**Background**

A small maker of power-line tools wants to spare linemen the climb to find failed disc insulators. It needs a drone that carries an insulated pole with two probes. The probes touch the caps of two neighbouring discs, and the resistance of the disc between them is measured.

**Goals**

- Pick out discs at or below 300 megohms, on live lines up to 110 kV and on higher lines switched off.
- Work on both hanging and horizontal strings.
- Keep the contact points at least 0.7 m ahead of the nearest rotor disc.
- Survive a touch at 0.2 m/s.
- Carry 2.7 kg under the aircraft, test gear included.
- Hover for 15 minutes at that payload and land with a fifth of the charge left.
- Stay in the air if one battery fails.
- Hold station beside a tower, where compasses are disturbed, and watch for obstacles on all six sides.
- On flights without the test gear, carry an inspection camera of up to 0.8 kg under the nose, isolated from vibration and changed by hand.

**Constraints**

- Discs are IEC 60305 types U70BL to U160BS, spaced 146 mm.
- The camera's neck is 32 mm in diameter, with three lugs reaching 37 mm.
- Take-off mass is 10 kg at most.
- Packed without test gear, the aircraft must fit a van shelf 600 mm deep. No packed piece of the test gear may exceed 1.2 m.
- It works outdoors and gets caught in rain showers.
- Landings reach three times its weight, shared by both sides of the undercarriage.
- Volume is 60 systems a year. The production cost aim is €12,000 each, with no more than €20,000 for all tooling.

## Design

**Lift first, then reach**

I allow 6.3 kg for the aircraft with batteries. With the 2.7 kg payload it flies at 9.0 kg, or 88 N, so four rotors each hold 22 N in the hover. For control in gusts I want about twice that, 45 N each.

Endurance sets the propellers. Four of 533 mm sweep 0.89 m², and the ideal hover power is 88.3^1.5 / √(2 × 1.2 × 0.89) = 570 W. I estimate 25 A at 52.8 V, or 1,320 W, with all losses. Two 274 Wh packs used to 80% then give 548 × 0.8 / 1,320 = 0.33 h, or 20 minutes. Propellers of 380 mm would make a handier aircraft, but they need 800 W ideal. At the same losses that leaves 14 minutes, which is too short.

Each motor gives 110 rpm/V, so 0.087 N m per amp: 0.87 N m at a steady 10 A and 1.5 N m at 17 A. The hover asks an estimated 0.71 N m, and 45 N asks 1.44 N m at 4,400 rpm. The peak margin is thin. That speed also takes 40 V of back-EMF, so full thrust will fade as the packs empty. This stays open: the thrust left at a fifth of charge must be worked out, and may call for a larger motor. There is no gearbox. Two 688 bearings carry an 8 mm shaft, and the stator sits directly on the motor base.

**A long pole that must not tip the nose**

The pole runs fore and aft under the belly, with its axis at 142 mm above the ground. On top it would lie across the air intake, the upward cameras and the power button. Below, it passes between the rotor discs and the skids, and the upright fork still clears flat ground by about 50 mm. Over the 1.2 m from skid to probe, though, 2.4° nose down uses that up, so the legs must grow before release.

The tester with its cells, estimated at 0.5 kg, could sit near the probes and save cable. I put it at the tail end, centred 332 mm behind the aircraft's centre, to balance the fork. At 300 mm ahead of centre instead, it would move the centre of mass 0.5 × 632 / 8.0 = 40 mm forward. Even so I estimate the balance at 17 mm ahead of the thrust centre. Two rubber-lined clamps, 100 mm apart, let the user slide the pole back. Moving it 30 mm brings that to about 13 mm.

The pole is wound glass-epoxy, 22 mm outside and 19 mm inside. From probe tips to charging cap the gear is 1.77 m long, so it must part. An acetal sleeve joins two tubes, gripping each for 58 mm, and slides back to bare the cable plugs. With the sleeve slid back, the longest packed section is 1.0 m. The sleeve has 0.1 mm of play, which can let the tips drop 2 or 3 mm. The probes have to tolerate more than that anyway.

**Finding a cap from a moving aircraft**

The fork sets the probes 146 mm apart. It turns 90° each way on the pole, between stops, and a pinch screw holds it. That covers hanging and horizontal strings.

At 0.2 m/s, 8 kg brings 0.16 J. A rigid tip would pass that into the fork as a blow. Each probe therefore has 5 mm of sprung plunger, at 0.3 N/mm, and a V of two coiled wires that finds the cap and gives another 12 mm.

I test at 4 kV DC through a 75 megohm resistor in each probe. A punctured disc passes 4,000 / 150 M = 27 µA, and one at the 300 megohm limit passes 4,000 / 450 M = 8.9 µA. With 1 kV the limit case would be only 2.2 µA, harder to read beside a live line. The resistors also protect the tester: if a live disc carries 20 kV, they pass 0.13 mA and share 2.7 W, and each is rated for 7 W. Because a coax runs through the pole, insulation depends on these resistors as well as on the glass tube. A 110 kV line stands at 64 kV to earth and each is rated for 30 kV, so their share of it must be calculated before any live test. The tester has its own battery and radio, and no wire to the aircraft.

**Arms that fit a 600 mm shelf**

The motors stand 591 mm apart fore and aft, so with fixed arms the motor cases alone span 658 mm. Plug-off arms would fit, but they would put power contacts in every joint. I fold them instead: front arms rearward, rear arms forward. The rear hinges lean 25°, so those arms lie above the front ones. Folded, the aircraft measures about 410 mm fore and aft, and that side lies across the shelf's depth.

Each hinge has a 6 mm hardened pin in a bronze bush, beside the tube, so the cables pass straight through. An M30 × 3 collar closes a cone over both halves and takes the flight load off the pin. A disc spring squeezed by 0.2 mm presses with 600 N, and its friction holds a part-folded arm.

The arms are 24 × 22 mm glass-epoxy tube. At the plug, 45 N × 262 mm = 11.8 N m, over a section modulus of 399 mm³, gives 30 MPa. Both halves of each hinge are 7075 aluminium. The fixed halves bolt to a milled 6061 frame, which also takes the legs and the belly mount, so the plastic body carries little more than batteries, electronics and the nose camera.

**What sixty a year allows**

Injection moulds for the body and its covers would use up the €20,000 on their own. These parts are laser-sintered PA12, which also lets hull, battery bays and top deck be one piece with 2 mm walls. The blades are the exception: 480 a year, in two hands, need the same twist and mass every time, so they are moulded in glass-filled nylon. A few small rubber parts get simple compression moulds. Most metal parts are turned or milled, and gaskets are laser-cut.

Motors' windings and magnets, batteries, radio, vision modules and satellite aerials are bought. The two satellite aerials stand on the rear arm ends, about 650 mm apart, and help with heading where the compasses are disturbed.

**Cables, rain and service**

Each battery feeds the power board through a 50 A fuse and an ideal diode. Each arm has a 20 A fuse. Supply, data and aerial leads run in one braid, slack through the hinge and gripped by a grommet at each end. The radio's cooling air runs in its own wet duct and drains through the belly. The other vents have membranes.

Assembly starts with the frame and power board. The shell drops over them, the hinge roots enter from outside, and the electronics go in. Then come motors and arms, covers, legs, propellers and the pole. Batteries slide out rearward after a quarter turn of one knob.

**Against the brief**

- Detecting 300 megohms, live work to 110 kV, and higher lines switched off: to be tested. The 4 kV circuit rests on hand sums.
- String directions: met, 90° each way. Disc spacing: met, 146 mm.
- Reach: met, about 0.8 m at the tips, and still 0.72 m with the pole slid back 30 mm and a cap pressed fully into the V.
- Touch at 0.2 m/s: to be tested. The plungers take only 0.014 J, so first I need the sum for the wires, with one probe touching alone.
- Payload of 2.7 kg: met on hover torque, 0.87 N m against 0.71, or about 0.75 at the front motors with the balance 17 mm forward.
- Take-off mass: met by estimate, 8.0 kg with test gear and 9.0 kg at full payload.
- Hover: 20 minutes estimated, to be tested.
- One battery lost: met for the hover, 25 A, or 29 A at the pack's mean 46 V, through a 50 A fuse. A hard climb can draw 68 A, so the pilot must descend gently. A blown fuse would drop the aircraft, so the flight controller is set to hold the total draw below 50 A once a pack is lost, at the cost of slower climbs and less thrust against gusts.
- Station-keeping: to be tested. Six vision modules face all six sides, but the pole crosses the lower one's view, and how much it hides isn't shown yet.
- Camera: the mount takes the given neck, but has no plug, so the camera must bring its own power, which I still have to ask the buyer about. A camera that shakes loose can fall on someone below, so an M4 wing screw at the front of the gimbal plate pinches the neck between two lugs, and opens by hand in five turns. I estimate 0.1 N m at the thread, which gives about 125 N. With a friction of 0.2 on both sides of the neck, the pinch alone holds 50 N against the camera's 8 N. A lock nut keeps the screw from shaking out, but the pilot must remember to tighten it, and a damping ball can tear. Both hazards stay open until a safety cord is added, which isn't in the model yet. Isolation is to be tested.
- Shelf: met, about 410 mm. Longest test piece: met, 1.0 m.
- Rain: to be tested.
- Landing: to be tested. Half of 3 × 88 N on one skid's end gives 86 MPa in its tube, whose strength hangs on a winding angle still to be set, and the nylon leg sockets and tees need a drop test.
- Unit cost and tooling: not costed. Sintering, sawn tube and bought modules serve it, but only quotes can show €12,000 and €20,000.

design.py (build123d, millimetres) builds the pieces and their assembly, and ends with product, the parts list, where each made piece names the folder of its shop programs. Its other words: bodies: what moves as one, the first standing still; joins: how the copies of a body hold; joints: a tree, each at 0 in the pose drawn; after: joints that move first; holds_by: the pair that keeps a setting, or hand, or load; loose: taken away before the rest moves; stops: copies that meet at the end of a range; followers: pushed along until they touch; springs: their two ends; cables: drawn only; order: each copy with the way it comes from, and how far; show: about six seconds of the product at work; comes_out: pulls right out; limbs: a latch, tab or flap that bends as part of its piece; yearly: how many are made in a year; spec: the ratings, loads, sizes and flows of such a product; drives: what moves each axis; tools: tool points with their payload; balances: it walks, flies, swims or balances; harnesses: wires and cables with their ends, holds and runs, cut to length. Part 1 of 4:

FILE: design.py
"""The nose points to -x."""

import math

from build123d import *


# ---- Arms
ARM_Z = 272
FRONT_HINGE, FRONT_SWEEP, FRONT_REACH = (-141, 92), -30, 310
REAR_HINGE, REAR_SWEEP, REAR_REACH = (128, 82), 36, 284
REAR_ROLL = 25  # the rear hinges lean, so that those arms fold above the front ones
CANT = 4  # each motor leans about its arm, for yaw control
FOLD, STOW_AIM, STOW_FOLD = 105, (150, 225), 80
PROP_ANGLES = (32, -31, -34, 15)  # front right, front left, rear right, rear left
SPINS = (1, -1, -1, 1)  # 1: anticlockwise from above
ARM_D, ARM_BORE, TUBE_END = 24, 22, -4

# ---- Fold hinge: x along the arm from the pin, +y the side it folds to
PIN_Y, PIN_D, PIN_HEAD_D, PIN_KEY, BUSH_D = 15, 6, 9, 3, 8
KNUCKLE, KNUCKLE_H, KNUCKLE_R, EAR_TOP, SHIM_T = 13, 17, 6, 15, 0.8
KNUCKLE_SLOT = KNUCKLE_H + 2 * SHIM_T  # a thrust washer below; above, a disc spring squeezed by 0.2 to 600 N, for 1.1 N m of friction
EAR_POCKET, EAR_POCKET_AT, EAR_POCKET_DEPTH = (9, 12), (-2, 1), 2
HINGE_FACE, BAND_D, BAND_BACK, ROOT_BAND, PLUG_BAND = 9, 49, -17, -14, 12
TONGUE_Y, TONGUE_END, SLOT_R = -9, 23, 4.5
BARREL_D, ROOT_SEAT, ROOT_END, SPIGOT_D, ROOT_BORE = 25, -50, -72, 22, 16
ROOT_SCREW_X = (-56, -66)
STUB_SCREWS, STUB_SEAT = [(x, y) for x in (-21, -31) for y in (-4.5, 4.5)], 15
LOCK_D, LOCK_PITCH, LOCK_TURNS, LOCK_THREAD = 30, 3, 4, 29  # M30 x 3
CONE_D, CONE_X, TONGUE_PROUD = 33, (16, 22), 0.1  # the collar meets the tongue's cone first, and draws it onto the plug
LOCK_RING, LOCK_RING_T, LOCK_RING_X, LOCK_RING_BORE = 28, 1.5, (25, 27.15), 30.4  # ISO 3601 O-ring squeezed by 20%, which brakes the collar's last turns
PLUG_BORE, PLUG_WIDE_BORE, PLUG_STEP, PLUG_END, BOND_GAP = 15, 18, 31, 78, 0.2
CLOCK_D, PLUG_CLOCK_X, POD_CLOCK_X = 3, 66, -32  # a screw and a dowel in the tube's wall set each motor's cant
POD_DOWEL_Z, POD_DOWEL_L = -18, 8
COLLAR_D, COLLAR_NOSE_D, COLLAR_START, COLLAR_TAPER, COLLAR_END = 40, 34, 13.5, 41, 48
COLLAR_RIM_D, COLLAR_RIM = 43, 3
GROMMET_BORE, GROMMET_T, GROMMET_OVER, GROMMET_SLIT, GROMMET_IN = 5.3, 5, 1.2, 0.4, 2
FLUTES, FLUTE_D, FLUTE_R, FLUTE_START = 18, 8, 23.2, COLLAR_START + COLLAR_RIM + 1

# ---- Arm end: x outward, z up, origin where the motor's axis meets the tube's
MOTOR_D, FLANGE_TOP, FLANGE_SKIRT = 67, -24.5, -31
POD_X, POD_W, POD_WALL = (-28, 29), 31, 1.8
SADDLE_D, SADDLE_X, CLAMP_GAP = 30, (-38, -2), 1.2
CLAMP_SCREWS = [(x, y) for x in (-22, -8) for y in (-16.5, 16.5)]
CLAMP_SEAT, CLAMP_BOSS, CLAMP_WELL, CLAMP_TOP, GUSSET_W = 5, 8.4, 7.4, 15.5, 18
LOBE_Y, LOBE_H = 17, 2
MOTOR_SCREWS = [(x, y) for x in (-13, 13) for y in (-24, 24)]
LAMP_W, LAMP_Z, LAMP_BEZEL, LAMP_DOMES = 12, (-15, 19), 1.8, 3
POST_ROWS = [(CLAMP_GAP / 2, -2, 29, POD_W), (22, 3, 29, 27), (36, 6, 28, 24), (90, 8, 24, 20)]  # z, x from, x to, width
AERIAL_X, AERIAL_Z, AERIAL_W = 16.5, (40, 86), 12
DOME_X, DOME_Z, DOME_D, PLATFORM_D, PLATFORM_Z = 17, (29, 71), (50, 42), 45, 33
GNSS_D, GNSS_H = 34, 30

# ---- Motor, a 6009 outrunner
BASE_D, BASE_TOP, BASE_UNDER, TUBE_BOTTOM = 64, -28, -32.5, -47
BASE_VENT_D, BASE_VENT_R, LEAD_SLOT = 14, 20.5, (4.4, 16)
STATOR_D, STATOR_BORE, STATOR_Z, TEETH, COIL = 60, 20, (-45.5, -36.5), 24, 2
RING_D, RING_Z, MAGNETS, AIR_GAP = 65, (-46.5, -35.5), 28, 0.3
BEARING_D, BEARING_W, SHAFT_D, BEARING_Z = 16, 5, 8, (TUBE_BOTTOM, -36)  # 688
SHAFT_Z, SHAFT_HEAD_D, CLIP_Z, CLIP_WELL = (-59, -28.5), 11, -30.5, 18
BELL_BOSS_D, BELL_BOSS_Z = 14, -57  # the shaft's seat, and the propeller's pilot
BELL_GROOVES = [(MOTOR_D - 0.8, z, z + 0.8) for z in (-51.4, -49.7, -48)]
BELL_Z, BELL_FLOOR = (-53, -33), -48.5
BELL_DRAINS, BELL_DRAIN_D, BELL_DRAIN_R = 8, 12, 23
ESC_SIZE, ESC_Z, ESC_SCREWS = (50, 26), -26, [(x, y) for x in (22.3, -22.3) for y in (10.3, -10.3)]
PHASE_X, PHASE_PITCH, BRIDGE_X = -22, 4.8, -14.5  # the transistors and their vias lie over the pad, about BRIDGE_X
PAD_SIZE, PAD_EAR, PAD_T, SPACER_D, LEAD_HOLDER_Z = (10, 27.2), 6.6, 2.5, 4, -28.5

# ---- Propeller: 533 x 254
PROP_D, PROP_PITCH, PIVOT_R, PIVOT_D = 533, 254, 22, 7
HUB_L, HUB_W, HUB_D, HUB_T, HUB_SCREW_R, HUB_SINK, HUB_SINK_D = 62, 18, 33, 7.5, 11.5, 4, 6.5
BLADE_ROOT_T, BLADE_ROOT_W, WASHER_T, STRAP_T, STRAP_W, SHOULDER_L = 6, 22, 1, 1.5, 16, 10
PIVOT_THREAD, PIVOT_THREAD_L = 5, 7  # DIN 923 M5 x 10
PIVOT_KEY = 3  # the blade screws are class 10.9 with a hexagon socket, tightened to 4.5 N m, so that their shoulders stay seated under the blades' pull
BLADE_CONE = 2  # the blades rise outward, so that their 710 N of pull takes most of their lift's bending off the root: 41 MPa at the hole's edge, 21 in the hover
BLADE_CORE, BLADE_WEB = (8.5, 15, 11), 4  # the neck is cored from both faces, against sinks
BLADE_CAMBER, BLADE_LAND = 0.04, 1  # the land is the thickness left at both edges
BLADE_SWING = (-117, 107)  # until it meets the strap, or the hub
HUB_UNDER = BELL_Z[0] - HUB_T
BLADE_Z = HUB_UNDER - WASHER_T - BLADE_ROOT_T / 2
STRAP_Z = HUB_UNDER - 2 * WASHER_T - BLADE_ROOT_T - STRAP_T
# from the pivot: station, leading edge, trailing edge, height of the leading edge over the cone, share of the helix angle, thickness
BLADE_ROWS = [(9, 9.5, -9.5, 0, 0, 5.6), (20, 13, -18, 2.5, 0.3, 5), (35, 17, -29, 6, 0.7, 4.4), (55, 19, -33, 7, 0.92, 4), (90, 17, -29, 6, 1, 3.4), (130, 14, -23, 4, 1, 2.8),
              (170, 11, -18, 2, 1, 2.3), (205, 8, -15, 0, 1, 1.9), (230, 4, -13, -1.5, 1, 1.6), (PROP_D / 2 - PIVOT_R, -2, -12, -3, 1, 1.3)]

# ---- Body
WALL = 2
BELLY_Z, HULL_Z, DECK_Z, TOP_Z = 249, (255, 292), (386, 407), 411
NOSE_X, NOSE_SEAM, TOWER_BACK, TAIL_X, HULL_HALF, DECK_HALF = -146, -100, -63, 114, 70, 66
HULL_PLAN = [(NOSE_X, 34), (-122, 60), (-95, HULL_HALF), (100, HULL_HALF), (120, 46)]
DECK_PLAN = [(NOSE_X, 34), (-122, 60), (-86, DECK_HALF), (62, DECK_HALF), (103, 60), (TAIL_X, 33)]
PLAN_R = 9
STUB, STUB_R, STUB_END = 33, 10, ROOT_BAND - 1
SPINE_HALF, SPINE_END, SPINE_SCREW_X, RISER_X = 12, 112, (-56, 44), (56, 92)
RAIL_Y, RAIL_W, RAIL_H, RAIL_END, RAIL_LEAD, RAIL_TIP = 44, 6, 3, 100, 12, 2
TOWER_TIES, DECK_TIE_X, DECK_TIE_Y, BRIDGE_H = ((46, 366), (58, 372)), 70, 25, 4
TOP_SCREWS = [(x, s * y) for x, y in ((79, 56), (17, 59), (-46, 59), (-111, 54)) for s in (1, -1)]
TOP_SEAT, COVER_UNDER = TOP_Z - 2, TOP_Z - 2.5
COVER_RIM, COVER_GASKET_T, COVER_GASKET_W = DECK_Z[1] + 1, 1.5, 2.8  # the foam is squeezed by a third when the cover's posts land
COVER_LOW, RIB_STEP_X, TAIL_CREASE_X, DIMPLE = DECK_Z[1] - 2, 25, 98, 0.5
SCOOP_AT, SCOOP_PATCH, RAMP_X, RAMP_PATCH, PATCH_T = (43, 38.5), (46, 10), -121, (10, 66), 0.3
CHEEK_X, CHEEK_Z, EYE_BAND, PANEL_DEPTH = (-135, -104), (298, 364), (140, 15), 0.6
ACCESSORY_NUTS = [(x, y) for x in (-61, -125) for y in (38, -38)]
GROOVE_PITCH, GROOVE_W, GROOVE_X, VENT_X = 7.4, 4, (-114, 65), (-110, -66)
DOOR_PLAN, DOOR_T = [(4, 35), (4, 40), (-2, 52), (-30, 52), (-44, 39), (-44, 35)], 2
DOOR_HINGE_Y, DOOR_LIFT, PORT_AT, PORT_SIZE = 50, 100, (-16, 45), (13, 6.5, 9)
BEACON_X, BEACON_D, BUTTON_X, BUTTON_D = 4, 17, 46, 13
BUTTON_FREE_D, BUTTON_FLANGE_D = 19, 25  # the membrane is free out to the first, and bonded beyond it
NOSE_SCREWS = [(x, s * y, z) for x, y, z in ((-131, 40, 327), (-106, 63, 385)) for s in (1, -1)]  # under the heads
NOSE_GRIP = 6
EYE_Z, EYE_Y, EYE_X, PILOT_Y, PILOT_D, RANGER_Y, RANGER_PITCH = 387, 50, -136, 9, 22, -18, 12
LENS_D, RANGER_D, MODULE_T, MODULE_W = 10, 8, 6, 12
FRONT_BAR_X, FRONT_BAR_T, FRONT_BAR_SCREW_Y = -117, 4, 35
SIDE_EYE_X, SIDE_EYE_Z, SIDE_BASE, SIDE_BAR_Y = -11, 398, 122, 55
TOP_EYE_X, TOP_BAR_Z, UPRIGHT_BASE, TORCH_Y, TORCH_D, UPRIGHT_SCREW_Y = 86, 406, 96, -24, 16, 37
BELLY_EYE_X, REAR_BASE, UPRIGHT_SINK = 105, 40, 1
BELLY_LENS_Y, BELLY_RANGER_Y, BELLY_SCREW_Y = (-46, 26), (38, 47), 12  # the rangefinder looks down 15 degrees clear of pole and hangers
PILOT_HOLE, SMALL_PILOT = 2.3, 1.7  # for 2.9 and 2.2 tapping screws

# ---- Centre frame and electronics
FRAME_Z, FRAME_WEB, FRAME_WALL, FRAME_HALF, LUG_W, CORNER_R = (258, 286), 283.5, 3, 56, 30, 6.5
FRAME_WINDOWS = [(-73, 0, 22, 90), (-6, 0, 60, 44), (66, 0, 26, 30)]  # centre, length, width
LEG_PAD_L, LEG_PAD_Y, POWER_BOSS_D, FRAME_TAP = 58, 45, 7, 9
BELLY_SCREWS = [(x, s * y) for x, y in ((-87, 49), (77, 48)) for s in (1, -1)]
MOUNT_SCREWS = [(x, y) for x in (-24, 24) for y in (50, -50)]  # belly mount, four M3
LEG_SCREWS = [(x, z) for x in (-10, 10) for z in (ARM_Z - 7, ARM_Z + 7)]
BOARD_T = 1.6
POWER_X, POWER_HALF, POWER_EAR, POWER_Z = (-50, 36), 40, (-79, 29, 46), 279
POWER_SCREWS = [(x, s * y) for x, y in ((-46, 35), (12, 27)) for s in (1, -1)]
POWER_PLUG_Y, CAN_PLUG_Y, PACK_LEAD_X, PACK_LEAD_Y, PACK_LEAD_PITCH, PACK_LEAD_HOLE = 22.5, 11.2, -74, 37.5, 8, 3.5
FLIGHT_X, FLIGHT_HALF, FLIGHT_Z = (-38, 58), 32, 391
FLIGHT_SCREWS = [(x, y) for x in (-26, 44) for y in (27.5, -27.5)]
SWITCH_H, BUTTON_PLAY = 5, 0.4
IMU_X, IMU_SIZE, ISOLATOR_D, ISOLATOR_H, ISOLATOR_PITCH = -110, (30, 30, 14), 8, 4, 20
RADIO_X, RADIO_Z, RADIO_SIZE, RADIO_EAR_Y = -90, 338, (44, 44, 12), 26
SINK, SINK_H, SINK_BASE, FIN_T, FIN_Y = 40, 14, 3, 1.2, (2.5, 7.5, 12.5, 19.4)
FAN_H, FAN_SCREWS = 10, [(x, y) for x in (-16, 16) for y in (-16, 16)]  # 40 mm fan, holes 32 apart
RADIO_SOCKET_X, RADIO_SOCKET_Z, RADIO_COAX_Y = 12, 7, 8
BUTTON_Z = FLIGHT_Z + BOARD_T + SWITCH_H + BUTTON_PLAY
SINK_Z = RADIO_Z + RADIO_SIZE[2]
FAN_Z = SINK_Z + SINK_H
DUCT_Z, DUCT_W, DUCT_MOUTH, DUCT_WALL, DRAIN_X = FAN_Z + FAN_H + 2.5, 50, 35.5, 1.2, (-108, 92)
TUB, TUB_TOP, CHIMNEY_X, CHIMNEY_W = SINK + 1, DUCT_Z + 3, (-140.5, -129.5), 22

# ---- Batteries
PACK_PLAY = 0.5  # above the packs, and before them, where rubber buffers take it up
PACK_X, PACK_Y, PACK_Z, PACK_H, PACK_STEP = (TOWER_BACK + PACK_PLAY, SPINE_END), (12.5, 76), 337, 89.6, -47
SOCKET_AT, SOCKET_T, SOCKET_HALF, SOCKET_SCREW = (-70, 42, 0), 8, 5.5, 11  # in a pack's frame
BUFFER_AT, BUFFER_D, BUFFER_H = (TOWER_BACK - 2, 24, -14), 8, 3  # in a pack's frame
KNOB_L, KNOB_W, KNOB_T, KNOB_HUB_D, KNOB_TURN, MAGNET_R = 56, 18, 7.5, 22, 90, 8
KEY_R, KEY_W, KEY_H, KEY_ARC = 8, 3, 4, (90, 150)
DETENT_ANGLE, DETENT_D, DETENT_L, DETENT_BALL, DETENT_PROUD, KNOB_SHIM = -60, 6, 7, 5, 1.2, 0.3
KNOB_SHOULDER_L = 8  # DIN 923 M5 x 8: its head keeps the knob on the detent's ball and against the packs

# ---- Legs
SKID_Y, SKID_D, SKID_L, CAP_D, CAP_L, CAP_END = 194, 18, 318, 25, 22, 4
SKID_Z, CAP_BORE = CAP_D / 2, SKID_D - 0.3
SPLAY, STRUT_D, STRUT_SPAN, TUBE_WALL = 26, 22, (14, 260), 1
TEE_L, TEE_H, TEE_WALL = 38, 44, 2.2
LEG_CLAMP, LEG_SCREW_Y = (222, 250), 72
PINCH_R, PINCH_HALF, PINCH_PLAY, SLIT = 16.5, 7, 0.3, 2.2
LEG_PIN_D, LEG_PIN_L, LEG_PIN_Z = 4, 28, 246.5  # it runs up the socket's slit, which sets the skid fore and aft, and the wing screw bars its way out

# ---- Nose mount
DAMPER_X, DAMPER_Z, DAMPER_SPREAD, DAMPER_LEAN = -145, 211, (50, 62), 35
DAMPER_D, DAMPER_NECK, EYELET_D, EYELET_Z = 15, 6, 15, (6, 8.5)
BRACKET_SCREW_Y, BRACKET_SCREW_Z, BRACKET_FOOT, BRACKET_T = 15, 278, (-120, 22), 3.5
CATCH_NUT, CATCH_SEAT, CATCH_L, CATCH_W, CATCH_Z = 24.5, 30.5, 16, 13, 219  # the wing screw meets the camera's neck 1 mm before its head would land

# ---- Belly bracket
PLATE_X, PLATE_W, PLATE_T, PLATE_WINDOW = (-70, 52), 112, 4, (60, 70)
HANGER_X, HANGER_T, HANGER_TOP_W, HANGER_SCREW_Y = (-58, 42), 20, 64, 26
CLAMP_W, CLAMP_H, CLAMP_SPLIT, LINER_D, LINER_BORE, THUMB_Y = 48, 17, 1, 25, 21.8, 18.5
HANGER_TAP, COUNTERSINK_D = 15, 9
PLATE_Z = BELLY_Z - PLATE_T

# ---- Pole
POLE_Z, POLE_D, POLE_BORE, POLE_SOCKET_D = 142, 22, 19, 22.1
SLEEVE_X, SLEEVE_L, SLEEVE_D, SLEEVE_GRIP, SLEEVE_SCREW, CROSS_PIN_D = -602, 126, 30, 58, 56, 4
POLE_SEAT_R, POLE_SEAT_D, POLE_INSERT_D, POLE_INSERT_L = 15.5, 8, 5, 4  # an M4 x 6 screw seats on its insert, and its tip stands in the tube's wall
SLEEVE_BANDS, SLEEVE_BAND_L = (32, 36), 14
FORK_X, FORK_GRIP, FORK_CROTCH, FORK_ELBOW, FORK_END, FORK_ARM_D, FORK_WAY = -1074, 45, 55, 96, 128, 21, 16
FORK_STOP, FORK_TICK = 36, 5  # the stop screw runs in a half-round slot of the pole; two ticks meet when the fork is upright
PROBE_PITCH = 146  # the spacing of IEC 60305 U70BL to U160BS discs
POLE_END, LEAD_SEAT_D, LEAD_D = 287, 12, 3.2
FRONT_TUBE = (FORK_X - FORK_GRIP, SLEEVE_X - SLEEVE_L / 2 + SLEEVE_GRIP)
REAR_TUBE = (SLEEVE_X + SLEEVE_L / 2 - SLEEVE_GRIP, POLE_END)

# ---- Probe: z forward from the fork's end
SOCKET_D, SOCKET_FLANGE, SOCKET_DEPTH, SOCKET_TAIL = 14, 1.5, 14, 19
RESISTOR_D, RESISTOR_Z = 7.2, (-11, 67)
STEM_D, STEM_COLLAR_D, STEM_COLLAR, STEM_RING, STEM_M, STEM_THREAD = 11, 14, 2.5, (15, 22), 12, 9
PROBE_BARREL, PROBE_BARREL_D, PROBE_BORE, PROBE_GUIDE = (48, 97), 15, 7.4, 89
PLUNGER_D, PLUNGER_L, PROBE_TRAVEL, STOP_RING_D, STOP_RING_L, STOP_FLAT = 4, 50, 5, 7.2, 8, 3
SPRING_D, SPRING_WIRE, SPRING_COILS, SPRING_PRELOAD = 6, 0.5, 11, 2  # 0.3 N/mm
SPRING_Z = (RESISTOR_Z[1], PROBE_GUIDE - STOP_RING_L)
PLUNGER_Z = SPRING_Z[0] + PROBE_TRAVEL
KEY_PIN_D, KEY_PIN_L, KEY_PIN_X, KEY_PIN_Z = 2, 12, STOP_FLAT + 1.1, (SPRING_Z[1] + PROBE_GUIDE - PROBE_TRAVEL) / 2
HEAD_D, HEAD_Z, HEAD_SCREW_Z = 9, (112, 124), 116
WHISKER_D, WHISKER_R, WHISKER_LEG, WHISKER_ANGLE = 1.2, 3.2, 33, 30
WHISKER_ROOT, WHISKER_TAIL, WHISKER_COILS, WHISKER_PITCH = (1.2, -2.8, 119), 10, 3, 1.3

# ---- Tester box
BOX_X, BOX_W, BOX_Z, BOX_R, BOX_WALL, BOX_NECK, BOX_PIN = (262, 402), 100, (106, 158), 26, 3, 246, 254
GASKET_T, LID_H, LID_SEAT, LID_STOP_D = 3, 8, 4, 5.4
LID_Z = BOX_Z[1] + 2 * GASKET_T / 3  # the foam is squeezed by a third when the lid's stops land
BOX_MID = sum(BOX_X) / 2
LID_SCREWS = [(BOX_MID + x, y) for x in (-45, 45) for y in (-41, 41)]
TESTER_X, TESTER_SIZE, TESTER_Z = 333, (76, 86), 137.5  # its 4 kV joints stand clear of the cells
TESTER_SCREWS = [(x, y) for x in (-32, 32) for y in (-39, 39)]
CELLS_X, CELLS_SIZE = 338, (85, 71, 21.5)
SHIELD_AT, SHIELD, SHIELD_H, SHIELD_T, SHIELD_NOTCH = (-22, -21), 24, 5, 0.3, 1
CELL_PAD, TESTER_AERIAL, SHIELD_LIFT = (30, 20, 10), (322, 0.5 + BOX_WALL - BOX_W / 2, 147), 0.5
TESTER_SWITCH, JACK_Z = (348, -8), 144
CAP_TAB, CAP_TAB_Z, LANYARD_X = 12, (2, 3.6), 20

CUT, KEEP = Mode.SUBTRACT, Mode.INTERSECT
UP, AFT = Vector(0, 0, 1), Vector(1, 0, 0)
STANDING = (Align.CENTER, Align.CENTER, Align.MIN)
COARSE = {2: 0.4, 3: 0.5, 4: 0.7, 6: 1}
SIDES = (1, -1)  # right, left


# ---------------------------------------------------------------- places
def facing(at, way, x_dir=None):
    """A place at a point, with its z along way."""
    return Plane(Vector(at), x_dir=x_dir, z_dir=Vector(way)).location


def point(place, *xyz):
    return (place * Pos(*xyz)).position


def heading(place, *xyz):
    return point(place, *xyz) - place.position


def arm_places(hinge, sweep, reach, roll, side):
    """The frames of one arm's hinge and of its end."""
    out = Vector(math.sin(math.radians(sweep)), side * math.cos(math.radians(sweep)), 0)
    hand = side * math.copysign(1, sweep)
    at, axis = Vector(hinge[0], side * hinge[1], ARM_Z), Axis((0, 0, 0), out)
    return facing(at, (UP * hand).rotate(axis, hand * roll), out), facing(at + out * reach, UP.rotate(axis, -hand * CANT), out)


HINGES, ENDS = zip(*[arm_places(*arm, side) for arm in ((FRONT_HINGE, FRONT_SWEEP, FRONT_REACH, 0), (REAR_HINGE, REAR_SWEEP, REAR_REACH, REAR_ROLL)) for side in SIDES])
OUTWARD = [heading(h, 1, 0, 0) for h in HINGES]
STUBS = [facing(h.position, UP, out) for h, out in zip(HINGES, OUTWARD)]
PINS = [h * Pos(0, PIN_Y, 0) * Rot(0 if heading(h, 0, 0, 1).Z > 0 else 180, 0, 0) for h in HINGES]
ROTORS = [e * Rot(0, 0, angle - math.degrees(math.atan2(out.Y, out.X))) for e, angle, out in zip(ENDS, PROP_ANGLES, OUTWARD)]
PIVOTS = [r * Rot(0, 0, turn) * Pos(PIVOT_R, 0, 0) for r in ROTORS for turn in (0, 180)]
ROOT_GROMMETS = [s * Pos(ROOT_END + GROMMET_IN, 0, 0) * Rot(0, 90, 0) for s in STUBS]
TUBE_GROMMETS = [e * Pos(TUBE_END - GROMMET_IN, 0, 0) * Rot(0, -90, 0) for e in ENDS]
LEGS = [Rot(0, 0, 0), Rot(0, 0, 180)]
SKID = Pos(0, SKID_Y, SKID_Z)
STRUT = SKID * Rot(SPLAY, 0, 0)
LEG_PINCH = STRUT * Pos(0, PINCH_R, LEG_CLAMP[0] + 10) * Rot(0, 90, 0)
DAMPERS = [Pos(DAMPER_X + x, y, DAMPER_Z) * Rot(0, 0, math.degrees(math.atan2(y, x))) * Rot(0, DAMPER_LEAN, 0)
           for x in (-DAMPER_SPREAD[0], DAMPER_SPREAD[0]) for y in (DAMPER_SPREAD[1], -DAMPER_SPREAD[1])]
CAMERA_CATCH = facing((DAMPER_X - CATCH_SEAT, 0, CATCH_Z), -AFT, (0, 1, 0))
PACKS = [Pos(0, 0, PACK_Z) * Rot(turn, 0, 0) for turn in (0, 180)]
SOCKETS = [pack * Pos(*SOCKET_AT) for pack in PACKS]  # each is turned with its pack, so plus is outboard in both bays
BUFFERS = [pack * facing(BUFFER_AT, -AFT) for pack in PACKS]
KNOB = facing((SPINE_END, 0, PACK_Z), AFT, (0, 1, 0))
DETENT = KNOB * Rot(0, 0, DETENT_ANGLE) * Pos(KEY_R, 0, 0)
DOORS = [Pos(0, 0, TOP_Z - DOOR_T), Pos(0, 0, TOP_Z) * Rot(180, 0, 0)]
PORTS = [Pos(PORT_AT[0], s * PORT_AT[1], TOP_Z - DOOR_T - PORT_SIZE[2]) for s in SIDES]
SIDE_EYES = [facing((SIDE_EYE_X, s * SIDE_BAR_Y, SIDE_EYE_Z), (0, s, 0), AFT) for s in SIDES]
UPRIGHT_EYES = [facing((TOP_EYE_X, 0, TOP_BAR_Z), UP, (0, 1, 0)), facing((BELLY_EYE_X, 0, BELLY_Z + WALL), -UP, (0, 1, 0))]
REAR_EYE = facing((TAIL_X - WALL, 0, SIDE_EYE_Z), AFT, (0, 1, 0))
TOWER_BRIDGES = [facing((TOWER_BACK - WALL, s * y, z), -AFT, UP) for y, z in TOWER_TIES for s in SIDES]
DECK_BRIDGES = [facing((DECK_TIE_X, s * DECK_TIE_Y, DECK_Z[0] + WALL), UP, (0, 1, 0)) for s in SIDES]
POWER_BOARD = Pos(0, 0, POWER_Z) * Rot(180, 0, 0)
POLE = facing((0, 0, POLE_Z), AFT, UP)
FORK = facing((FORK_X, 0, POLE_Z), -AFT, UP)
FORK_PINCH = FORK * Pos(0, PINCH_R - 1, 8) * Rot(0, 90, 0)
FORK_SEAT = FORK * facing((0, -POLE_SEAT_R, FORK_STOP), (0, -1, 0))
SLEEVE_SEATS = [facing((SLEEVE_X - e * SLEEVE_SCREW, 0, POLE_Z + s * POLE_SEAT_R), s * UP) for e in SIDES for s in SIDES]
PROBES = [FORK * Pos(s * PROBE_PITCH / 2, 0, FORK_END) for s in SIDES]
POLE_GROMMETS = [FORK * Pos(0, 0, FORK_GRIP), POLE * Pos(0, 0, POLE_END)]
TESTER = Pos(TESTER_X, 0, TESTER_Z)
JACK = facing((BOX_X[1], 0, JACK_Z), AFT, (0, 1, 0))


# ---------------------------------------------------------------- features, added to the part that is being built
def block(xs, ys, zs, mode=Mode.ADD):
    with Locations((sum(xs) / 2, sum(ys) / 2, sum(zs) / 2)):
        Box(*(abs(b - a) for a, b in (xs, ys, zs)), mode=mode)


def rod(a, b, d, mode=Mode.ADD):
    run = Vector(b) - Vector(a)
    with Locations(facing(a, run)):
        Cylinder(d / 2, run.length, align=STANDING, mode=mode)


def posts(spots, d, zs, mode=Mode.ADD):
    """Upright bosses or holes."""
    with Locations(*[(x, y, min(zs)) for x, y in spots]):
        Cylinder(d / 2, abs(zs[1] - zs[0]), align=STANDING, mode=mode)


def disc(d, zs, mode=Mode.ADD):
    posts([(0, 0)], d, zs, mode)


def strut(a, b, width, thick):
    """A flat bar from a to b, its width level."""
    run = Vector(b) - Vector(a)
    with Locations(facing(a, run, run.cross(UP))):
        Box(width, thick, run.length, align=STANDING)


def tapped(at, way, d, depth):
    """A blind tapped hole, its core drilled two pitches deeper."""
    at, way = Vector(at), Vector(way)
    rod(at, at + way * depth, d, CUT)
    rod(at, at + way * (depth + 2 * COARSE[d]), d - COARSE[d], CUT)


def turned(outside, inside=(), axis=Axis.Z, mode=Mode.ADD):
    """A body of revolution from rows (diameter, station), both lists in rising order."""
    inside = inside or [(0, outside[0][1]), (0, outside[-1][1])]
    with BuildSketch(Plane.XZ) as section:
        Polygon(*[(d / 2, s) if axis == Axis.Z else (s, d / 2) for d, s in [*outside, *inside[::-1]]], align=None)
    revolve(section.sketch, axis, mode=mode)


def ring_of(count, radius, start=0):
    return [(radius * math.cos(a), radius * math.sin(a)) for a in (math.radians(start + 360 * k / count) for k in range(count))]


def plan(half, z, inset=0):
    """The body's outline from its right half, with round corners."""
    with BuildSketch(Plane.XY.offset(z)) as outline:
        Polygon(*[(x, -y) for x, y in half], *half[::-1], align=None)
        fillet(outline.vertices(), PLAN_R)
        if inset:
            offset(amount=-inset)
    return outline.sketch


def rounded(z, x0, x1, width, radius):
    with BuildSketch(Plane.XY.offset(z)) as outline:
        with Locations(((x0 + x1) / 2, 0)):
            RectangleRounded(x1 - x0, width, radius)
    return outline.sketch


def make_ring(bore, d, length):
    """Tubes, washers and plain rings, from z = 0."""
    with BuildPart() as ring:
        disc(d, (0, length))
        if bore:
            disc(bore, (0, length), CUT)
    return ring.part


# ---------------------------------------------------------------- body
def frame_outline():
    corners = [point(STUBS[k], ROOT_SEAT, y, 0) for k in (0, 2) for y in (LUG_W / 2, -LUG_W / 2)]
    half = [(p.X, p.Y) for p in corners]
    for k, sweep in ((1, FRONT_SWEEP), (2, REAR_SWEEP)):  # each lug's face runs on to the side wall
        half[k] = (half[k][0] - (FRAME_HALF - half[k][1]) / math.tan(math.radians(sweep)), FRAME_HALF)
    with BuildSketch() as outline:
        Polygon(*[(x, -y) for x, y in half], *half[::-1], align=None)
    return outline.sketch


def frame_pocket():
    """The room between the lugs, the leg pads and the walls."""
    inner = [point(STUBS[k], ROOT_END, y, 0) for k in (0, 2) for y in (LUG_W / 2, -LUG_W / 2)]
    lugs, wall, pad, span = [(p.X, p.Y) for p in inner], FRAME_HALF - FRAME_WALL, LEG_PAD_L / 2, frame_outline().bounding_box()
    half = [(span.min.X + FRAME_WALL, lugs[0][1]), *lugs[:2], (BELLY_SCREWS[0][0] + 11, wall), (-pad, wall), (-pad, LEG_PAD_Y), (pad, LEG_PAD_Y), (pad, wall),
            (BELLY_SCREWS[2][0] - 7, wall), *lugs[2:], (span.max.X - FRAME_WALL, lugs[3][1])]
    with BuildSketch() as pocket:
        Polygon(*[(x, -y) for x, y in half], *half[::-1], align=None)
        fillet([v for v in pocket.vertices() if abs(v.Y) > wall - 1 or not lugs[0][0] - 1 < v.X < lugs[3][0] + 1], CORNER_R)
    return pocket.sketch


def make_centre_frame():
    """A milled tray, open downward, with four lugs for the hinge roots and two pads for the legs"""
    with BuildPart() as frame:
        extrude(Pos(0, 0, FRAME_Z[0]) * frame_outline(), FRAME_Z[1] - FRAME_Z[0])
        extrude(Pos(0, 0, FRAME_Z[0]) * frame_pocket(), FRAME_WEB - FRAME_Z[0], mode=CUT)
        posts(POWER_SCREWS, POWER_BOSS_D, (POWER_Z, FRAME_WEB))
        with BuildSketch(Plane.XY.offset(FRAME_WEB)):
            for x, y, length, width in FRAME_WINDOWS:
                with Locations((x, y)):
                    RectangleRounded(length, width, CORNER_R)
        extrude(amount=FRAME_Z[1] - FRAME_WEB, mode=CUT)
        posts(POWER_SCREWS, 3, (POWER_Z, FRAME_Z[1]), CUT)
        posts([(x, 0) for x in SPINE_SCREW_X], 3.3, (FRAME_WEB, FRAME_Z[1]), CUT)
        for stub in STUBS:
            rod(point(stub, ROOT_SEAT + 1, 0, 0), point(stub, ROOT_END - 0.5, 0, 0), SPIGOT_D, CUT)
            for x in ROOT_SCREW_X:
                rod(point(stub, x, 0, 0), point(stub, x, 0, FRAME_Z[0] - ARM_Z), 3.3, CUT)
        for x, y in BELLY_SCREWS + MOUNT_SCREWS:
            tapped((x, y, FRAME_Z[0]), UP, 3, FRAME_TAP)
        for side in SIDES:
            for x, z in LEG_SCREWS:
                rod((x, side * FRAME_HALF, z), (x, side * LEG_PAD_Y, z), 4, CUT)
    return frame.part


def eye_spots(base):
    """Two stereo lenses and the infrared pair between them: place along the bar, diameter."""
    return [(s * x, d) for x, d in ((base / 2, LENS_D), (RANGER_PITCH / 2 - 1, RANGER_D)) for s in SIDES]


TOP_SPOTS = eye_spots(UPRIGHT_BASE) + [(TORCH_Y, TORCH_D)]
BELLY_SPOTS = [(y, LENS_D) for y in BELLY_LENS_Y] + [(y, RANGER_D) for y in BELLY_RANGER_Y] + [(TORCH_Y, TORCH_D)]


def eye_windows(place, spots, depth):
    for x, d in spots:
        rod(point(place, x, 0, -1), point(place, x, 0, depth), d + 0.4, CUT)


def rail_outline():
    """A battery rail, tapered where the pack first meets it."""
    half = [(TOWER_BACK, RAIL_W / 2), (RAIL_END - RAIL_LEAD, RAIL_W / 2), (RAIL_END, RAIL_TIP / 2)]
    with BuildSketch() as rail:
        Polygon(*[(x, -y) for x, y in half], *half[::-1], align=None)
    return rail.sketch


def make_body_shell():
    """Hull, nose tower, spine and top deck in one, round the two battery bays."""
    floor, pack_top = DECK_Z[0] + WALL, PACK_Z + PACK_H / 2
    with BuildPart() as shell:
        extrude(plan(DECK_PLAN, HULL_Z[1]), DECK_Z[1] - HULL_Z[1])
        block((TOWER_BACK, TAIL_X + 1), (-HULL_HALF, HULL_HALF), (HULL_Z[1], DECK_Z[0]), CUT)
        block((TOWER_BACK, SPINE_END), (-SPINE_HALF, SPINE_HALF), (HULL_Z[1], DECK_Z[0]))
        with BuildPart():
            extrude(plan(HULL_PLAN, HULL_Z[0]), HULL_Z[1] - HULL_Z[0])
            for stub in STUBS:
                with BuildSketch(Plane(stub * Pos(STUB_END, 0, 0) * Rot(0, -90, 0))):
                    RectangleRounded(STUB, STUB, STUB_R)
                extrude(amount=STUB_END - ROOT_SEAT - 1)
        # the rooms
        extrude(plan(HULL_PLAN, HULL_Z[0], WALL), HULL_Z[1] - HULL_Z[0] - WALL, mode=CUT)
        with BuildPart(mode=CUT):
            extrude(plan(DECK_PLAN, HULL_Z[1] - WALL, WALL), DECK_Z[1] - HULL_Z[1] + WALL)
            block((TOWER_BACK - WALL, TAIL_X), (-HULL_HALF, HULL_HALF), (HULL_Z[0], floor), CUT)
        way = (WALL - SPINE_HALF, SPINE_HALF - WALL)
        block((SPINE_SCREW_X[0] + 5, SPINE_SCREW_X[1] - 5), way, (HULL_Z[0], floor), CUT)
        block((SPINE_SCREW_X[0] - 5, RISER_X[1] + 6), way, (HULL_Z[1] + 8, floor), CUT)
        block(RISER_X, way, (HULL_Z[0], floor), CUT)
        block((NOSE_X - 1, NOSE_SEAM), (-HULL_HALF, HULL_HALF), (HULL_Z[1], TOP_Z), CUT)
        # hull: seats for the frame and the nose bracket, ways for the hinge roots and leg sockets
        spine_screws = [(x, 0) for x in SPINE_SCREW_X]
        posts(spine_screws, 9, (FRAME_Z[1], HULL_Z[1]))
        posts(spine_screws, PILOT_HOLE, (FRAME_Z[1], FRAME_Z[1] + 10), CUT)
        for stub in STUBS:
            rod(point(stub, STUB_END, 0, 0), point(stub, ROOT_SEAT, 0, 0), BARREL_D + 0.4, CUT)
        for stub in STUBS[:2]:
            for x, y in STUB_SCREWS:
                rod(point(stub, x, y, 0), point(stub, x, y, STUB_SEAT), 3.4, CUT)
                rod(point(stub, x, y, STUB_SEAT), point(stub, x, y, HULL_Z[1] - ARM_Z), 6.4, CUT)
        for s in SIDES:
            rod((NOSE_X + 1, s * BRACKET_SCREW_Y, BRACKET_SCREW_Z), (NOSE_X + 10, s * BRACKET_SCREW_Y, BRACKET_SCREW_Z), 7)
            rod((NOSE_X, s * BRACKET_SCREW_Y, BRACKET_SCREW_Z), (NOSE_X + 8, s * BRACKET_SCREW_Y, BRACKET_SCREW_Z), PILOT_HOLE, CUT)
            block((-16.3, 16.3), (s * FRAME_HALF, s * HULL_HALF), (ARM_Z - 13.3, ARM_Z + 13.3), CUT)
            for z in (HULL_Z[1], pack_top + PACK_PLAY - RAIL_H):
                extrude(Pos(0, s * RAIL_Y, z) * rail_outline(), RAIL_H if z < PACK_Z else DECK_Z[0] - z)
        # tower: posts for the nose cover, seats for the battery sockets and buffers, tie bridges, shelf for the radio
        for x, y, z in NOSE_SCREWS:
            rod((x + NOSE_GRIP, y, z), (TOWER_BACK - 1 if z < RADIO_Z else x + NOSE_GRIP + 12, y, z), 8)
            rod((x + NOSE_GRIP, y, z), (x + NOSE_GRIP + 9, y, z), PILOT_HOLE, CUT)
        for socket, buffer in zip(SOCKETS, BUFFERS):
            x, y, z = socket.position
            block((x - WALL, TOWER_BACK), (y - 11.2, y + 11.2), (z - SOCKET_SCREW - 6.2, z + SOCKET_SCREW + 6.2))
            for dz in (-SOCKET_SCREW, SOCKET_SCREW):
                rod((x - 9, y, z + dz), (x, y, z + dz), 7)
                rod((x - 8, y, z + dz), (x, y, z + dz), PILOT_HOLE, CUT)
            for xs, half in (((x, TOWER_BACK), SOCKET_SCREW + 4.2), ((x - WALL, x), SOCKET_HALF + 0.2)):
                block(xs, (y - 9.2, y + 9.2), (z - half, z + half), CUT)
            rod(buffer.position, point(buffer, 0, 0, WALL), BUFFER_D + 2 * WALL)
            rod(buffer.position, point(buffer, 0, 0, -BUFFER_H), BUFFER_D + 0.6, CUT)
        with Locations(*TOWER_BRIDGES, *DECK_BRIDGES):
            Box(11, 4, BRIDGE_H, align=STANDING)
            Box(5, 4, BRIDGE_H / 2, align=STANDING, mode=CUT)
        ears = [(RADIO_X, s * RADIO_EAR_Y) for s in SIDES]
        block((RADIO_X - 18, TOWER_BACK - 1), (-RADIO_EAR_Y - 5, RADIO_EAR_Y + 5), (RADIO_Z - 3, RADIO_Z))
        with BuildSketch(*[Plane.XZ.offset(y) for y in (-14, 14)]):
            Polygon((RADIO_X - 14, RADIO_Z - 2), (TOWER_BACK - 1, RADIO_Z - 18), (TOWER_BACK - 1, RADIO_Z - 2), align=None)
        extrude(amount=WALL / 2, both=True)
        posts(ears, 7, (RADIO_Z - 9, RADIO_Z))
        posts(ears, PILOT_HOLE, (RADIO_Z - 9, RADIO_Z), CUT)
        # deck: bosses for board, upward module and cover; windows
        for spots, top, d, hole in ((FLIGHT_SCREWS, FLIGHT_Z, 5.5, SMALL_PILOT), (TOP_SCREWS[:6], DECK_Z[1], 6.5, SMALL_PILOT),
                                    ([(TOP_EYE_X, s * UPRIGHT_SCREW_Y) for s in SIDES], TOP_BAR_Z - MODULE_T, 6.5, SMALL_PILOT)):
            posts(spots, d, (min(floor, top - 7), top))
            posts(spots, hole, (max(top - 10, DECK_Z[0] - 0.8), top), CUT)
        for place in SIDE_EYES:
            eye_windows(place, eye_spots(SIDE_BASE), 12)
            with BuildSketch(Plane(place).offset(DECK_HALF - SIDE_BAR_Y)):
                RectangleRounded(*EYE_BAND, 4)
            extrude(amount=-PANEL_DEPTH, mode=CUT)
        eye_windows(REAR_EYE, eye_spots(REAR_BASE), 3)
        # spine's end: the lock's insert, the quarter-turn track for its key, its detent and its sensor
        rod(DETENT.position, point(DETENT, 0, 0, -DETENT_L), DETENT_D + BOND_GAP, CUT)
        rod(point(KNOB, 0, 0, 0), point(KNOB, 0, 0, -10), PIVOT_THREAD + 1, CUT)
        rod(point(KNOB, MAGNET_R, 0, 0), point(KNOB, MAGNET_R, 0, -16), 5.2, CUT)
        with BuildSketch(Plane(KNOB)):
            SlotArc(Edge.make_circle(KEY_R, start_angle=KEY_ARC[0], end_angle=KEY_ARC[1] + KNOB_TURN), KEY_W + 0.5)
        extrude(amount=-KEY_H - 0.5, mode=CUT)
    return shell.part


def make_nose_cover():
    """The tower's front, with pods for the stereo pair and bezels for pilot camera and rangefinder."""
    rangers = [EYE_Z + s * RANGER_PITCH / 2 for s in SIDES]
    with BuildPart() as cover:
        extrude(plan(DECK_PLAN, HULL_Z[1]), DECK_Z[1] - HULL_Z[1])
        with BuildPart(mode=CUT):  # sunk cheeks
            block(CHEEK_X, (-HULL_HALF, HULL_HALF), CHEEK_Z)
            extrude(plan(DECK_PLAN, HULL_Z[1], PANEL_DEPTH), DECK_Z[1] - HULL_Z[1], mode=CUT)
        with Locations(*[facing((EYE_X, s * EYE_Y, EYE_Z), AFT) for s in SIDES]):
            Cone(8.5, 13, 12, align=STANDING)
            with Locations((0, 0, 12)):
                Cone(13, 10, 14, align=STANDING)
        with Locations(facing((NOSE_X, PILOT_Y, EYE_Z), -AFT)):
            Cone(17, 15, 2, align=STANDING)
        with BuildSketch(Plane.YZ.offset(NOSE_X)):
            with Locations((RANGER_Y, EYE_Z)):
                SlotCenterToCenter(RANGER_PITCH + 2, RANGER_D + 6, rotation=90)
        extrude(amount=-1.5)
        extrude(plan(DECK_PLAN, HULL_Z[1], WALL), DECK_Z[1] - HULL_Z[1], mode=CUT)
        block((NOSE_SEAM, TAIL_X + 1), (-HULL_HALF, HULL_HALF), (HULL_Z[0], TOP_Z), CUT)
        for x, y, z in NOSE_SCREWS:
            rod((x - (11 if z < RADIO_Z else 7), y, z), (x + NOSE_GRIP, y, z), 9)
            rod((NOSE_X, y, z), (x, y, z), 6.2, CUT)
            rod((x, y, z), (x + NOSE_GRIP, y, z), 3.3, CUT)
        for x, y in TOP_SCREWS[6:]:
            block((x - 3.5, x + 3.5), (y - math.copysign(3.5, y), y + math.copysign(6.8, y)), (DECK_Z[1] - 10, DECK_Z[1]))
        posts(TOP_SCREWS[6:], SMALL_PILOT, (DECK_Z[1] - 10, DECK_Z[1]), CUT)
        for s in SIDES:
            rod((NOSE_X + 6, s * FRONT_BAR_SCREW_Y, EYE_Z), (FRONT_BAR_X, s * FRONT_BAR_SCREW_Y, EYE_Z), 6.5)
            block((NOSE_X + 1.5, FRONT_BAR_X - 4), (s * (FRONT_BAR_SCREW_Y - 7), s * (FRONT_BAR_SCREW_Y - 1.5)), (EYE_Z - 1.5, EYE_Z + 1.5))
            rod((FRONT_BAR_X - 9, s * FRONT_BAR_SCREW_Y, EYE_Z), (FRONT_BAR_X, s * FRONT_BAR_SCREW_Y, EYE_Z), SMALL_PILOT, CUT)
            rod((EYE_X - 1, s * EYE_Y, EYE_Z), (FRONT_BAR_X, s * EYE_Y, EYE_Z), LENS_D + 0.4, CUT)
        rod((NOSE_X - 3, PILOT_Y, EYE_Z), (NOSE_X + 3, PILOT_Y, EYE_Z), PILOT_D + 0.4, CUT)
        for z in rangers:
            rod((NOSE_X - 3, RANGER_Y, z), (NOSE_X + 3, RANGER_Y, z), RANGER_D + 0.4, CUT)
    return cover.part


def door_outline(grow=0):
    with BuildSketch() as door:
        Polygon(*DOOR_PLAN, align=None)
        fillet(door.vertices(), 2)
        if grow:
            offset(amount=grow)
    return door.sketch


def make_top_cover():
    """Ribbed cover: the fan draws through the grille, whose spout reaches into the air duct; the dry rooms breathe by the nose and rear slots."""
    under, low = COVER_UNDER, COVER_LOW
    with BuildPart() as cover:
        extrude(plan(DECK_PLAN, COVER_RIM), TOP_Z - COVER_RIM)
        chamfer(cover.edges().group_by(Axis.Z)[-1], 2)
        extrude(plan(DECK_PLAN, COVER_RIM, 4), under - COVER_RIM, mode=CUT)
        with BuildSketch(Plane.XZ):  # the tail falls away behind a crease
            Polygon((TAIL_CREASE_X, TOP_Z), (TAIL_X, TOP_Z - 1.2), (TAIL_X, TOP_Z), align=None)
        extrude(amount=DECK_HALF, both=True, mode=CUT)
        posts(TOP_SCREWS, 8, (DECK_Z[1], under))
        posts(ACCESSORY_NUTS, 8, (low - 2, under))
        block((-138, RAMP_X + RAMP_PATCH[0] / 2), (-RAMP_PATCH[1] / 2, RAMP_PATCH[1] / 2), (low, under))
        for wall, mode in ((DUCT_WALL, Mode.ADD), (0, CUT)):
            half = DUCT_MOUTH / 2 + wall
            loft([rounded(DUCT_Z, RADIO_X - half, RADIO_X + half, 2 * half, 1 + wall), rounded(under, VENT_X[0] - 0.5 - wall, VENT_X[1] + 1 + wall, DUCT_W + 2 * wall, 1 + wall)], mode=mode)
        for s in SIDES:
            block((-47, 70), (s * 33, s * 54), (low, under))
            with BuildSketch(Plane.XY.offset(TOP_Z)) as mouth:
                with Locations((40, s * 43)):
                    RectangleRounded(58, 17, 4)
            with BuildSketch(Plane.XY.offset(low + 1.5)) as throat:
                with Locations((SCOOP_AT[0], s * SCOOP_AT[1])):
                    RectangleRounded(45, 7, 2.5)
            loft([throat.sketch, mouth.sketch], mode=CUT)
            block((23, 63), (s * 36, s * 41), (low, low + 2), CUT)
            with BuildSketch(Plane.XZ.offset(-s * 17)) as ramp:
                Polygon((-141, TOP_Z), (RAMP_X - 2, low + 1.5), (RAMP_X - 2, low), (RAMP_X + 2, low), (RAMP_X + 2, TOP_Z), align=None)
            extrude(ramp.sketch, 14, both=True, mode=CUT)
            door = door_outline() if s > 0 else door_outline().mirror(Plane.XZ)
            extrude(Pos(0, 0, TOP_Z) * door, DOOR_T, dir=-UP, mode=CUT)
        with BuildSketch(*[Plane(place) for place in PORTS]):
            SlotOverall(PORT_SIZE[0] + 0.4, PORT_SIZE[1] + 0.4)
        extrude(amount=PORT_SIZE[2], mode=CUT)
        block((RIB_STEP_X, GROOVE_X[1]), (-4 * GROOVE_PITCH, 4 * GROOVE_PITCH), (TOP_Z - 0.4, TOP_Z), CUT)
        for k in range(-4, 5):
            lane = (k * GROOVE_PITCH - GROOVE_W / 2, k * GROOVE_PITCH + GROOVE_W / 2)
            for span in [GROOVE_X] if abs(k) < 4 else [(GROOVE_X[0], -50), (8, GROOVE_X[1])]:
                block(span, lane, (TOP_Z - 1, TOP_Z), CUT)
            if abs(k) < 4:
                shorter = 9 * (abs(k) == 3)
                block((VENT_X[0] + shorter, VENT_X[1] - shorter), lane, (low, TOP_Z), CUT)
        with Locations((BEACON_X, 0, TOP_Z - 1)):
            Cone(14, 11, 4, align=STANDING)
        posts([(BUTTON_X, 0)], BUTTON_FREE_D + 3, (under, TOP_Z))
        posts([(BUTTON_X, 0)], BUTTON_FREE_D, (under, under + 0.8), CUT)
        posts([(BEACON_X, 0)], BEACON_D + 0.2, (TOP_Z, TOP_Z + 4), CUT)
        posts([(BEACON_X, 0)], 8.4, (low, TOP_Z), CUT)
        posts([(BUTTON_X, 0)], BUTTON_D + 0.6, (low, TOP_Z), CUT)
        eye_windows(UPRIGHT_EYES[0], TOP_SPOTS, 6)
        for spots, d in (([(TOP_EYE_X, TORCH_Y)], TORCH_D + 3), (ACCESSORY_NUTS, 6)):  # dished surrounds
            with Locations(*[(x, y, TOP_Z - DIMPLE) for x, y in spots]):
                Cone(d / 2, d / 2 + 1.2, DIMPLE, align=STANDING, mode=CUT)
        posts(ACCESSORY_NUTS, 4, (low - 0.8, TOP_Z), CUT)
        posts(TOP_SCREWS, 2.6, (low, TOP_Z), CUT)
        posts(TOP_SCREWS, 4.8, (TOP_SEAT, TOP_Z), CUT)
    return cover.part


def make_port_door():
    """Rubber flap over a socket: bonded along its outer edge, it presses into its recess, and a nail in the slot lifts it."""
    with BuildPart() as door:
        extrude(door_outline(0.15), DOOR_T)
        with BuildSketch():
            with Locations((-19, 39)):
                SlotOverall(30, 2.5)
        extrude(amount=DOOR_T, mode=CUT)
    return door.part

def make_cover_gasket():
    with BuildPart() as gasket:
        extrude(plan(DECK_PLAN, 0), COVER_GASKET_T)
        extrude(plan(DECK_PLAN, 0, COVER_GASKET_W), COVER_GASKET_T, mode=CUT)
    return gasket.part


def make_air_duct():
    """The wet channel: a tub round fan and heat sink, from which air and rain leave by a chimney through the belly"""
    with BuildPart() as duct:
        for wall, mode in ((0, Mode.ADD), (DUCT_WALL, CUT)):
            half, narrow, front, back = TUB / 2 + DUCT_WALL - wall, CHIMNEY_W / 2 - wall, CHIMNEY_X[0] + wall, CHIMNEY_X[1] - wall
            block((RADIO_X - half, RADIO_X + half), (-half, half), (SINK_Z, TUB_TOP), mode)
            with BuildSketch(Plane.XY.offset(SINK_Z + wall)):
                side = [(front, narrow), (CHIMNEY_X[1], narrow), (RADIO_X - half, half)]
                Polygon(*[(x, -y) for x, y in side], *side[::-1], align=None)
            extrude(amount=SINK_H + DUCT_WALL - 2 * wall, mode=mode)
            block((front, back), (-narrow, narrow), (BELLY_Z, FAN_Z), mode)
        block((RADIO_X - 1.8, RADIO_X + 1.8), (-TUB, 0), (FAN_Z + FAN_H / 2 - 1.5, TUB_TOP), CUT)  # for the fan's lead, and filled with silicone
    return duct.part


def make_power_button():
    """A sealed rubber key over the flight board's switch; its flange is the membrane."""
    flange, top = COVER_UNDER - BUTTON_Z, TOP_Z + 1 - BUTTON_Z
    with BuildPart() as button:
        turned([(5, 0), (7, flange - 1), (BUTTON_FLANGE_D, flange - 1), (BUTTON_FLANGE_D, flange), (BUTTON_D, flange), (BUTTON_D - 0.2, top - 0.5), (BUTTON_D - 1, top)])
    return button.part


def make_beacon_lens():
    """A dome on a light guide that reaches toward the board's LED."""
    with BuildPart() as lens:
        disc(BEACON_D, (0, 9))
        fillet(lens.edges().sort_by(Axis.Z)[-1], 6)
        disc(8, (-15, 0))
    return lens.part


def make_belly_cover():
    inside = BELLY_Z + WALL
    feet = [(BRACKET_FOOT[0], s * BRACKET_FOOT[1]) for s in SIDES]
    with BuildPart() as cover:
        loft([plan(HULL_PLAN, BELLY_Z, 4), plan(HULL_PLAN, HULL_Z[0])])
        extrude(plan(HULL_PLAN, HULL_Z[0], WALL + 0.3), 2)  # lip that locates in the hull
        extrude(plan(HULL_PLAN, inside, WALL + 2.6), 10, mode=CUT)
        posts(BELLY_SCREWS + MOUNT_SCREWS, 9, (inside, FRAME_Z[0]))
        posts(BELLY_SCREWS + MOUNT_SCREWS, 3.4, (BELLY_Z, FRAME_Z[0]), CUT)
        posts(feet, 7, (inside, FRAME_Z[0] - 0.5))
        posts(feet, PILOT_HOLE, (BELLY_Z, FRAME_Z[0]), CUT)
        posts([(0, 0)], 8.4, (BELLY_Z, inside), CUT)
        posts([(x, 0) for x in DRAIN_X], 3, (BELLY_Z, inside), CUT)
        block((CHIMNEY_X[0] - 0.3, CHIMNEY_X[1] + 0.3), (-CHIMNEY_W / 2 - 0.3, CHIMNEY_W / 2 + 0.3), (BELLY_Z, inside), CUT)
        eye_windows(UPRIGHT_EYES[1], BELLY_SPOTS, 3)
        module = [(BELLY_EYE_X, s * BELLY_SCREW_Y) for s in SIDES]
        posts(module, 5.5, (BELLY_Z - 4.5, BELLY_Z))
        posts(module, SMALL_PILOT, (BELLY_Z - 3.3, inside), CUT)
    return cover.part


def make_lock_knob():
    """A bar that turns across the backs of both batteries and clicks in, shut and open; only when it is shut does its magnet face the sensor"""
    with BuildPart() as knob:
        with BuildSketch():
            SlotOverall(KNOB_L, KNOB_W)
        extrude(amount=KNOB_T)
        chamfer(knob.edges().filter_by(Plane.XY), 1)
        for s in SIDES:
            block((s * 8, s * (KNOB_L / 2 - 4)), (-2, 2), (KNOB_T, KNOB_T + 7))
        disc(KNOB_HUB_D, (0, KNOB_T - 2))
        with BuildSketch():
            SlotArc(Edge.make_circle(KEY_R, start_angle=KEY_ARC[0], end_angle=KEY_ARC[1]), KEY_W)
        extrude(amount=-KEY_H)
        posts([(MAGNET_R, 0)], 3.3, (0, 2.2), CUT)
        with Locations(*[Rot(0, 0, DETENT_ANGLE - turn) * Pos(KEY_R, 0, DETENT_PROUD - DETENT_BALL / 2) for turn in (0, KNOB_TURN)]):
            Sphere(DETENT_BALL / 2, mode=CUT)
        disc(PIVOT_D + 0.3, (0, KNOB_T), CUT)
    return knob.part


def sink_outline():
    corners = [(-SINK / 2, 0), (SINK / 2, 0)]
    for y in [*FIN_Y[::-1], *(-y for y in FIN_Y)]:
        corners += [(y + FIN_T / 2, SINK_BASE), (y + FIN_T / 2, SINK_H), (y - FIN_T / 2, SINK_H), (y - FIN_T / 2, SINK_BASE)]
    return corners[:2] + corners[3:-1]


def make_heat_sink():
    """A length of finned profile on the radio"""
    with BuildPart() as sink:
        with BuildSketch(Plane.YZ):
            Polygon(*sink_outline(), align=None)
        extrude(amount=SINK / 2, both=True)
        posts(FAN_SCREWS, 3.4, (0, SINK_BASE), CUT)
    return sink.part


def make_board(corners, *holes):
    """A bare circuit board"""
    with BuildPart() as board:
        with BuildSketch() as outline:
            Polygon(*corners, align=None)
            fillet(outline.vertices(), 1.5)
        extrude(amount=BOARD_T)
        for spots, d in holes:
            posts(spots, d, (0, BOARD_T), CUT)
    return board.part


def oblong(xs, half):
    return [(xs[0], -half), (xs[1], -half), (xs[1], half), (xs[0], half)]


def make_power_board():
    tip, inner, outer = POWER_EAR  # two ears reach under the battery sockets
    half = [(POWER_X[1], POWER_HALF), (POWER_X[0] + 12, POWER_HALF), (POWER_X[0] + 12, outer), (tip, outer), (tip, inner), (POWER_X[0], inner)]
    leads = [(PACK_LEAD_X, s * PACK_LEAD_Y + pole * PACK_LEAD_PITCH / 2) for s in SIDES for pole in SIDES]
    return make_board(half + [(x, -y) for x, y in half[::-1]], (POWER_SCREWS, 3.2), (leads, PACK_LEAD_HOLE))


def make_flight_board():
    return make_board(oblong(FLIGHT_X, FLIGHT_HALF), (FLIGHT_SCREWS, 2.7))


def make_speed_controller():
    leads = [(PHASE_X, k * PHASE_PITCH) for k in (-1, 0, 1)]
    return make_board(oblong((-ESC_SIZE[0] / 2, ESC_SIZE[0] / 2), ESC_SIZE[1] / 2), (ESC_SCREWS, 2.2), (leads, 1.6))


def make_tester_board():
    return make_board(oblong((-TESTER_SIZE[0] / 2, TESTER_SIZE[0] / 2), TESTER_SIZE[1] / 2), (TESTER_SCREWS, 2.7))


# ---------------------------------------------------------------- fold hinges
LOCK_CONE = [(CONE_D, CONE_X[0]), (LOCK_D, CONE_X[1])]
CONE_RUN = (CONE_X[1] - CONE_X[0]) / (CONE_D - LOCK_D)
ROOT_OUTSIDE = [(SPIGOT_D - 1, ROOT_END), (SPIGOT_D - 0.04, ROOT_END + 0.5), (SPIGOT_D - 0.04, ROOT_SEAT), (BARREL_D, ROOT_SEAT), (BARREL_D, ROOT_BAND), (BAND_D, ROOT_BAND),
                (BAND_D, KNUCKLE / 2), (CONE_D, KNUCKLE / 2), *LOCK_CONE, (LOCK_D - 1.2, TONGUE_END)]
ROOT_INSIDE = [(ROOT_BORE + 2, ROOT_END), (ROOT_BORE, ROOT_END + 1), (ROOT_BORE, TONGUE_END)]
PLUG_CONE = [(CONE_D - 2 * TONGUE_PROUD, PLUG_BAND), (CONE_D - 2 * TONGUE_PROUD, CONE_X[0]), (LOCK_D, CONE_X[1] - 2 * TONGUE_PROUD * CONE_RUN)]
PLUG_OUTSIDE = [(BAND_D, -KNUCKLE / 2), (BAND_D, PLUG_BAND), *PLUG_CONE, (LOCK_D, COLLAR_END - 1.5), (LOCK_D - 3, COLLAR_END),
                (ARM_BORE - BOND_GAP, COLLAR_END), (ARM_BORE - BOND_GAP, PLUG_END - 0.5), (ARM_BORE - 1, PLUG_END)]
PLUG_INSIDE = [(PLUG_BORE, -KNUCKLE / 2), (PLUG_BORE, PLUG_STEP), (PLUG_WIDE_BORE, PLUG_STEP), (PLUG_WIDE_BORE, PLUG_END)]
COLLAR_OUTSIDE = [(COLLAR_RIM_D - 1, COLLAR_START), (COLLAR_RIM_D, COLLAR_START + 0.5), (COLLAR_RIM_D, COLLAR_START + COLLAR_RIM), (COLLAR_D, COLLAR_START + COLLAR_RIM),
                  (COLLAR_D, COLLAR_TAPER), (COLLAR_NOSE_D, COLLAR_END)]
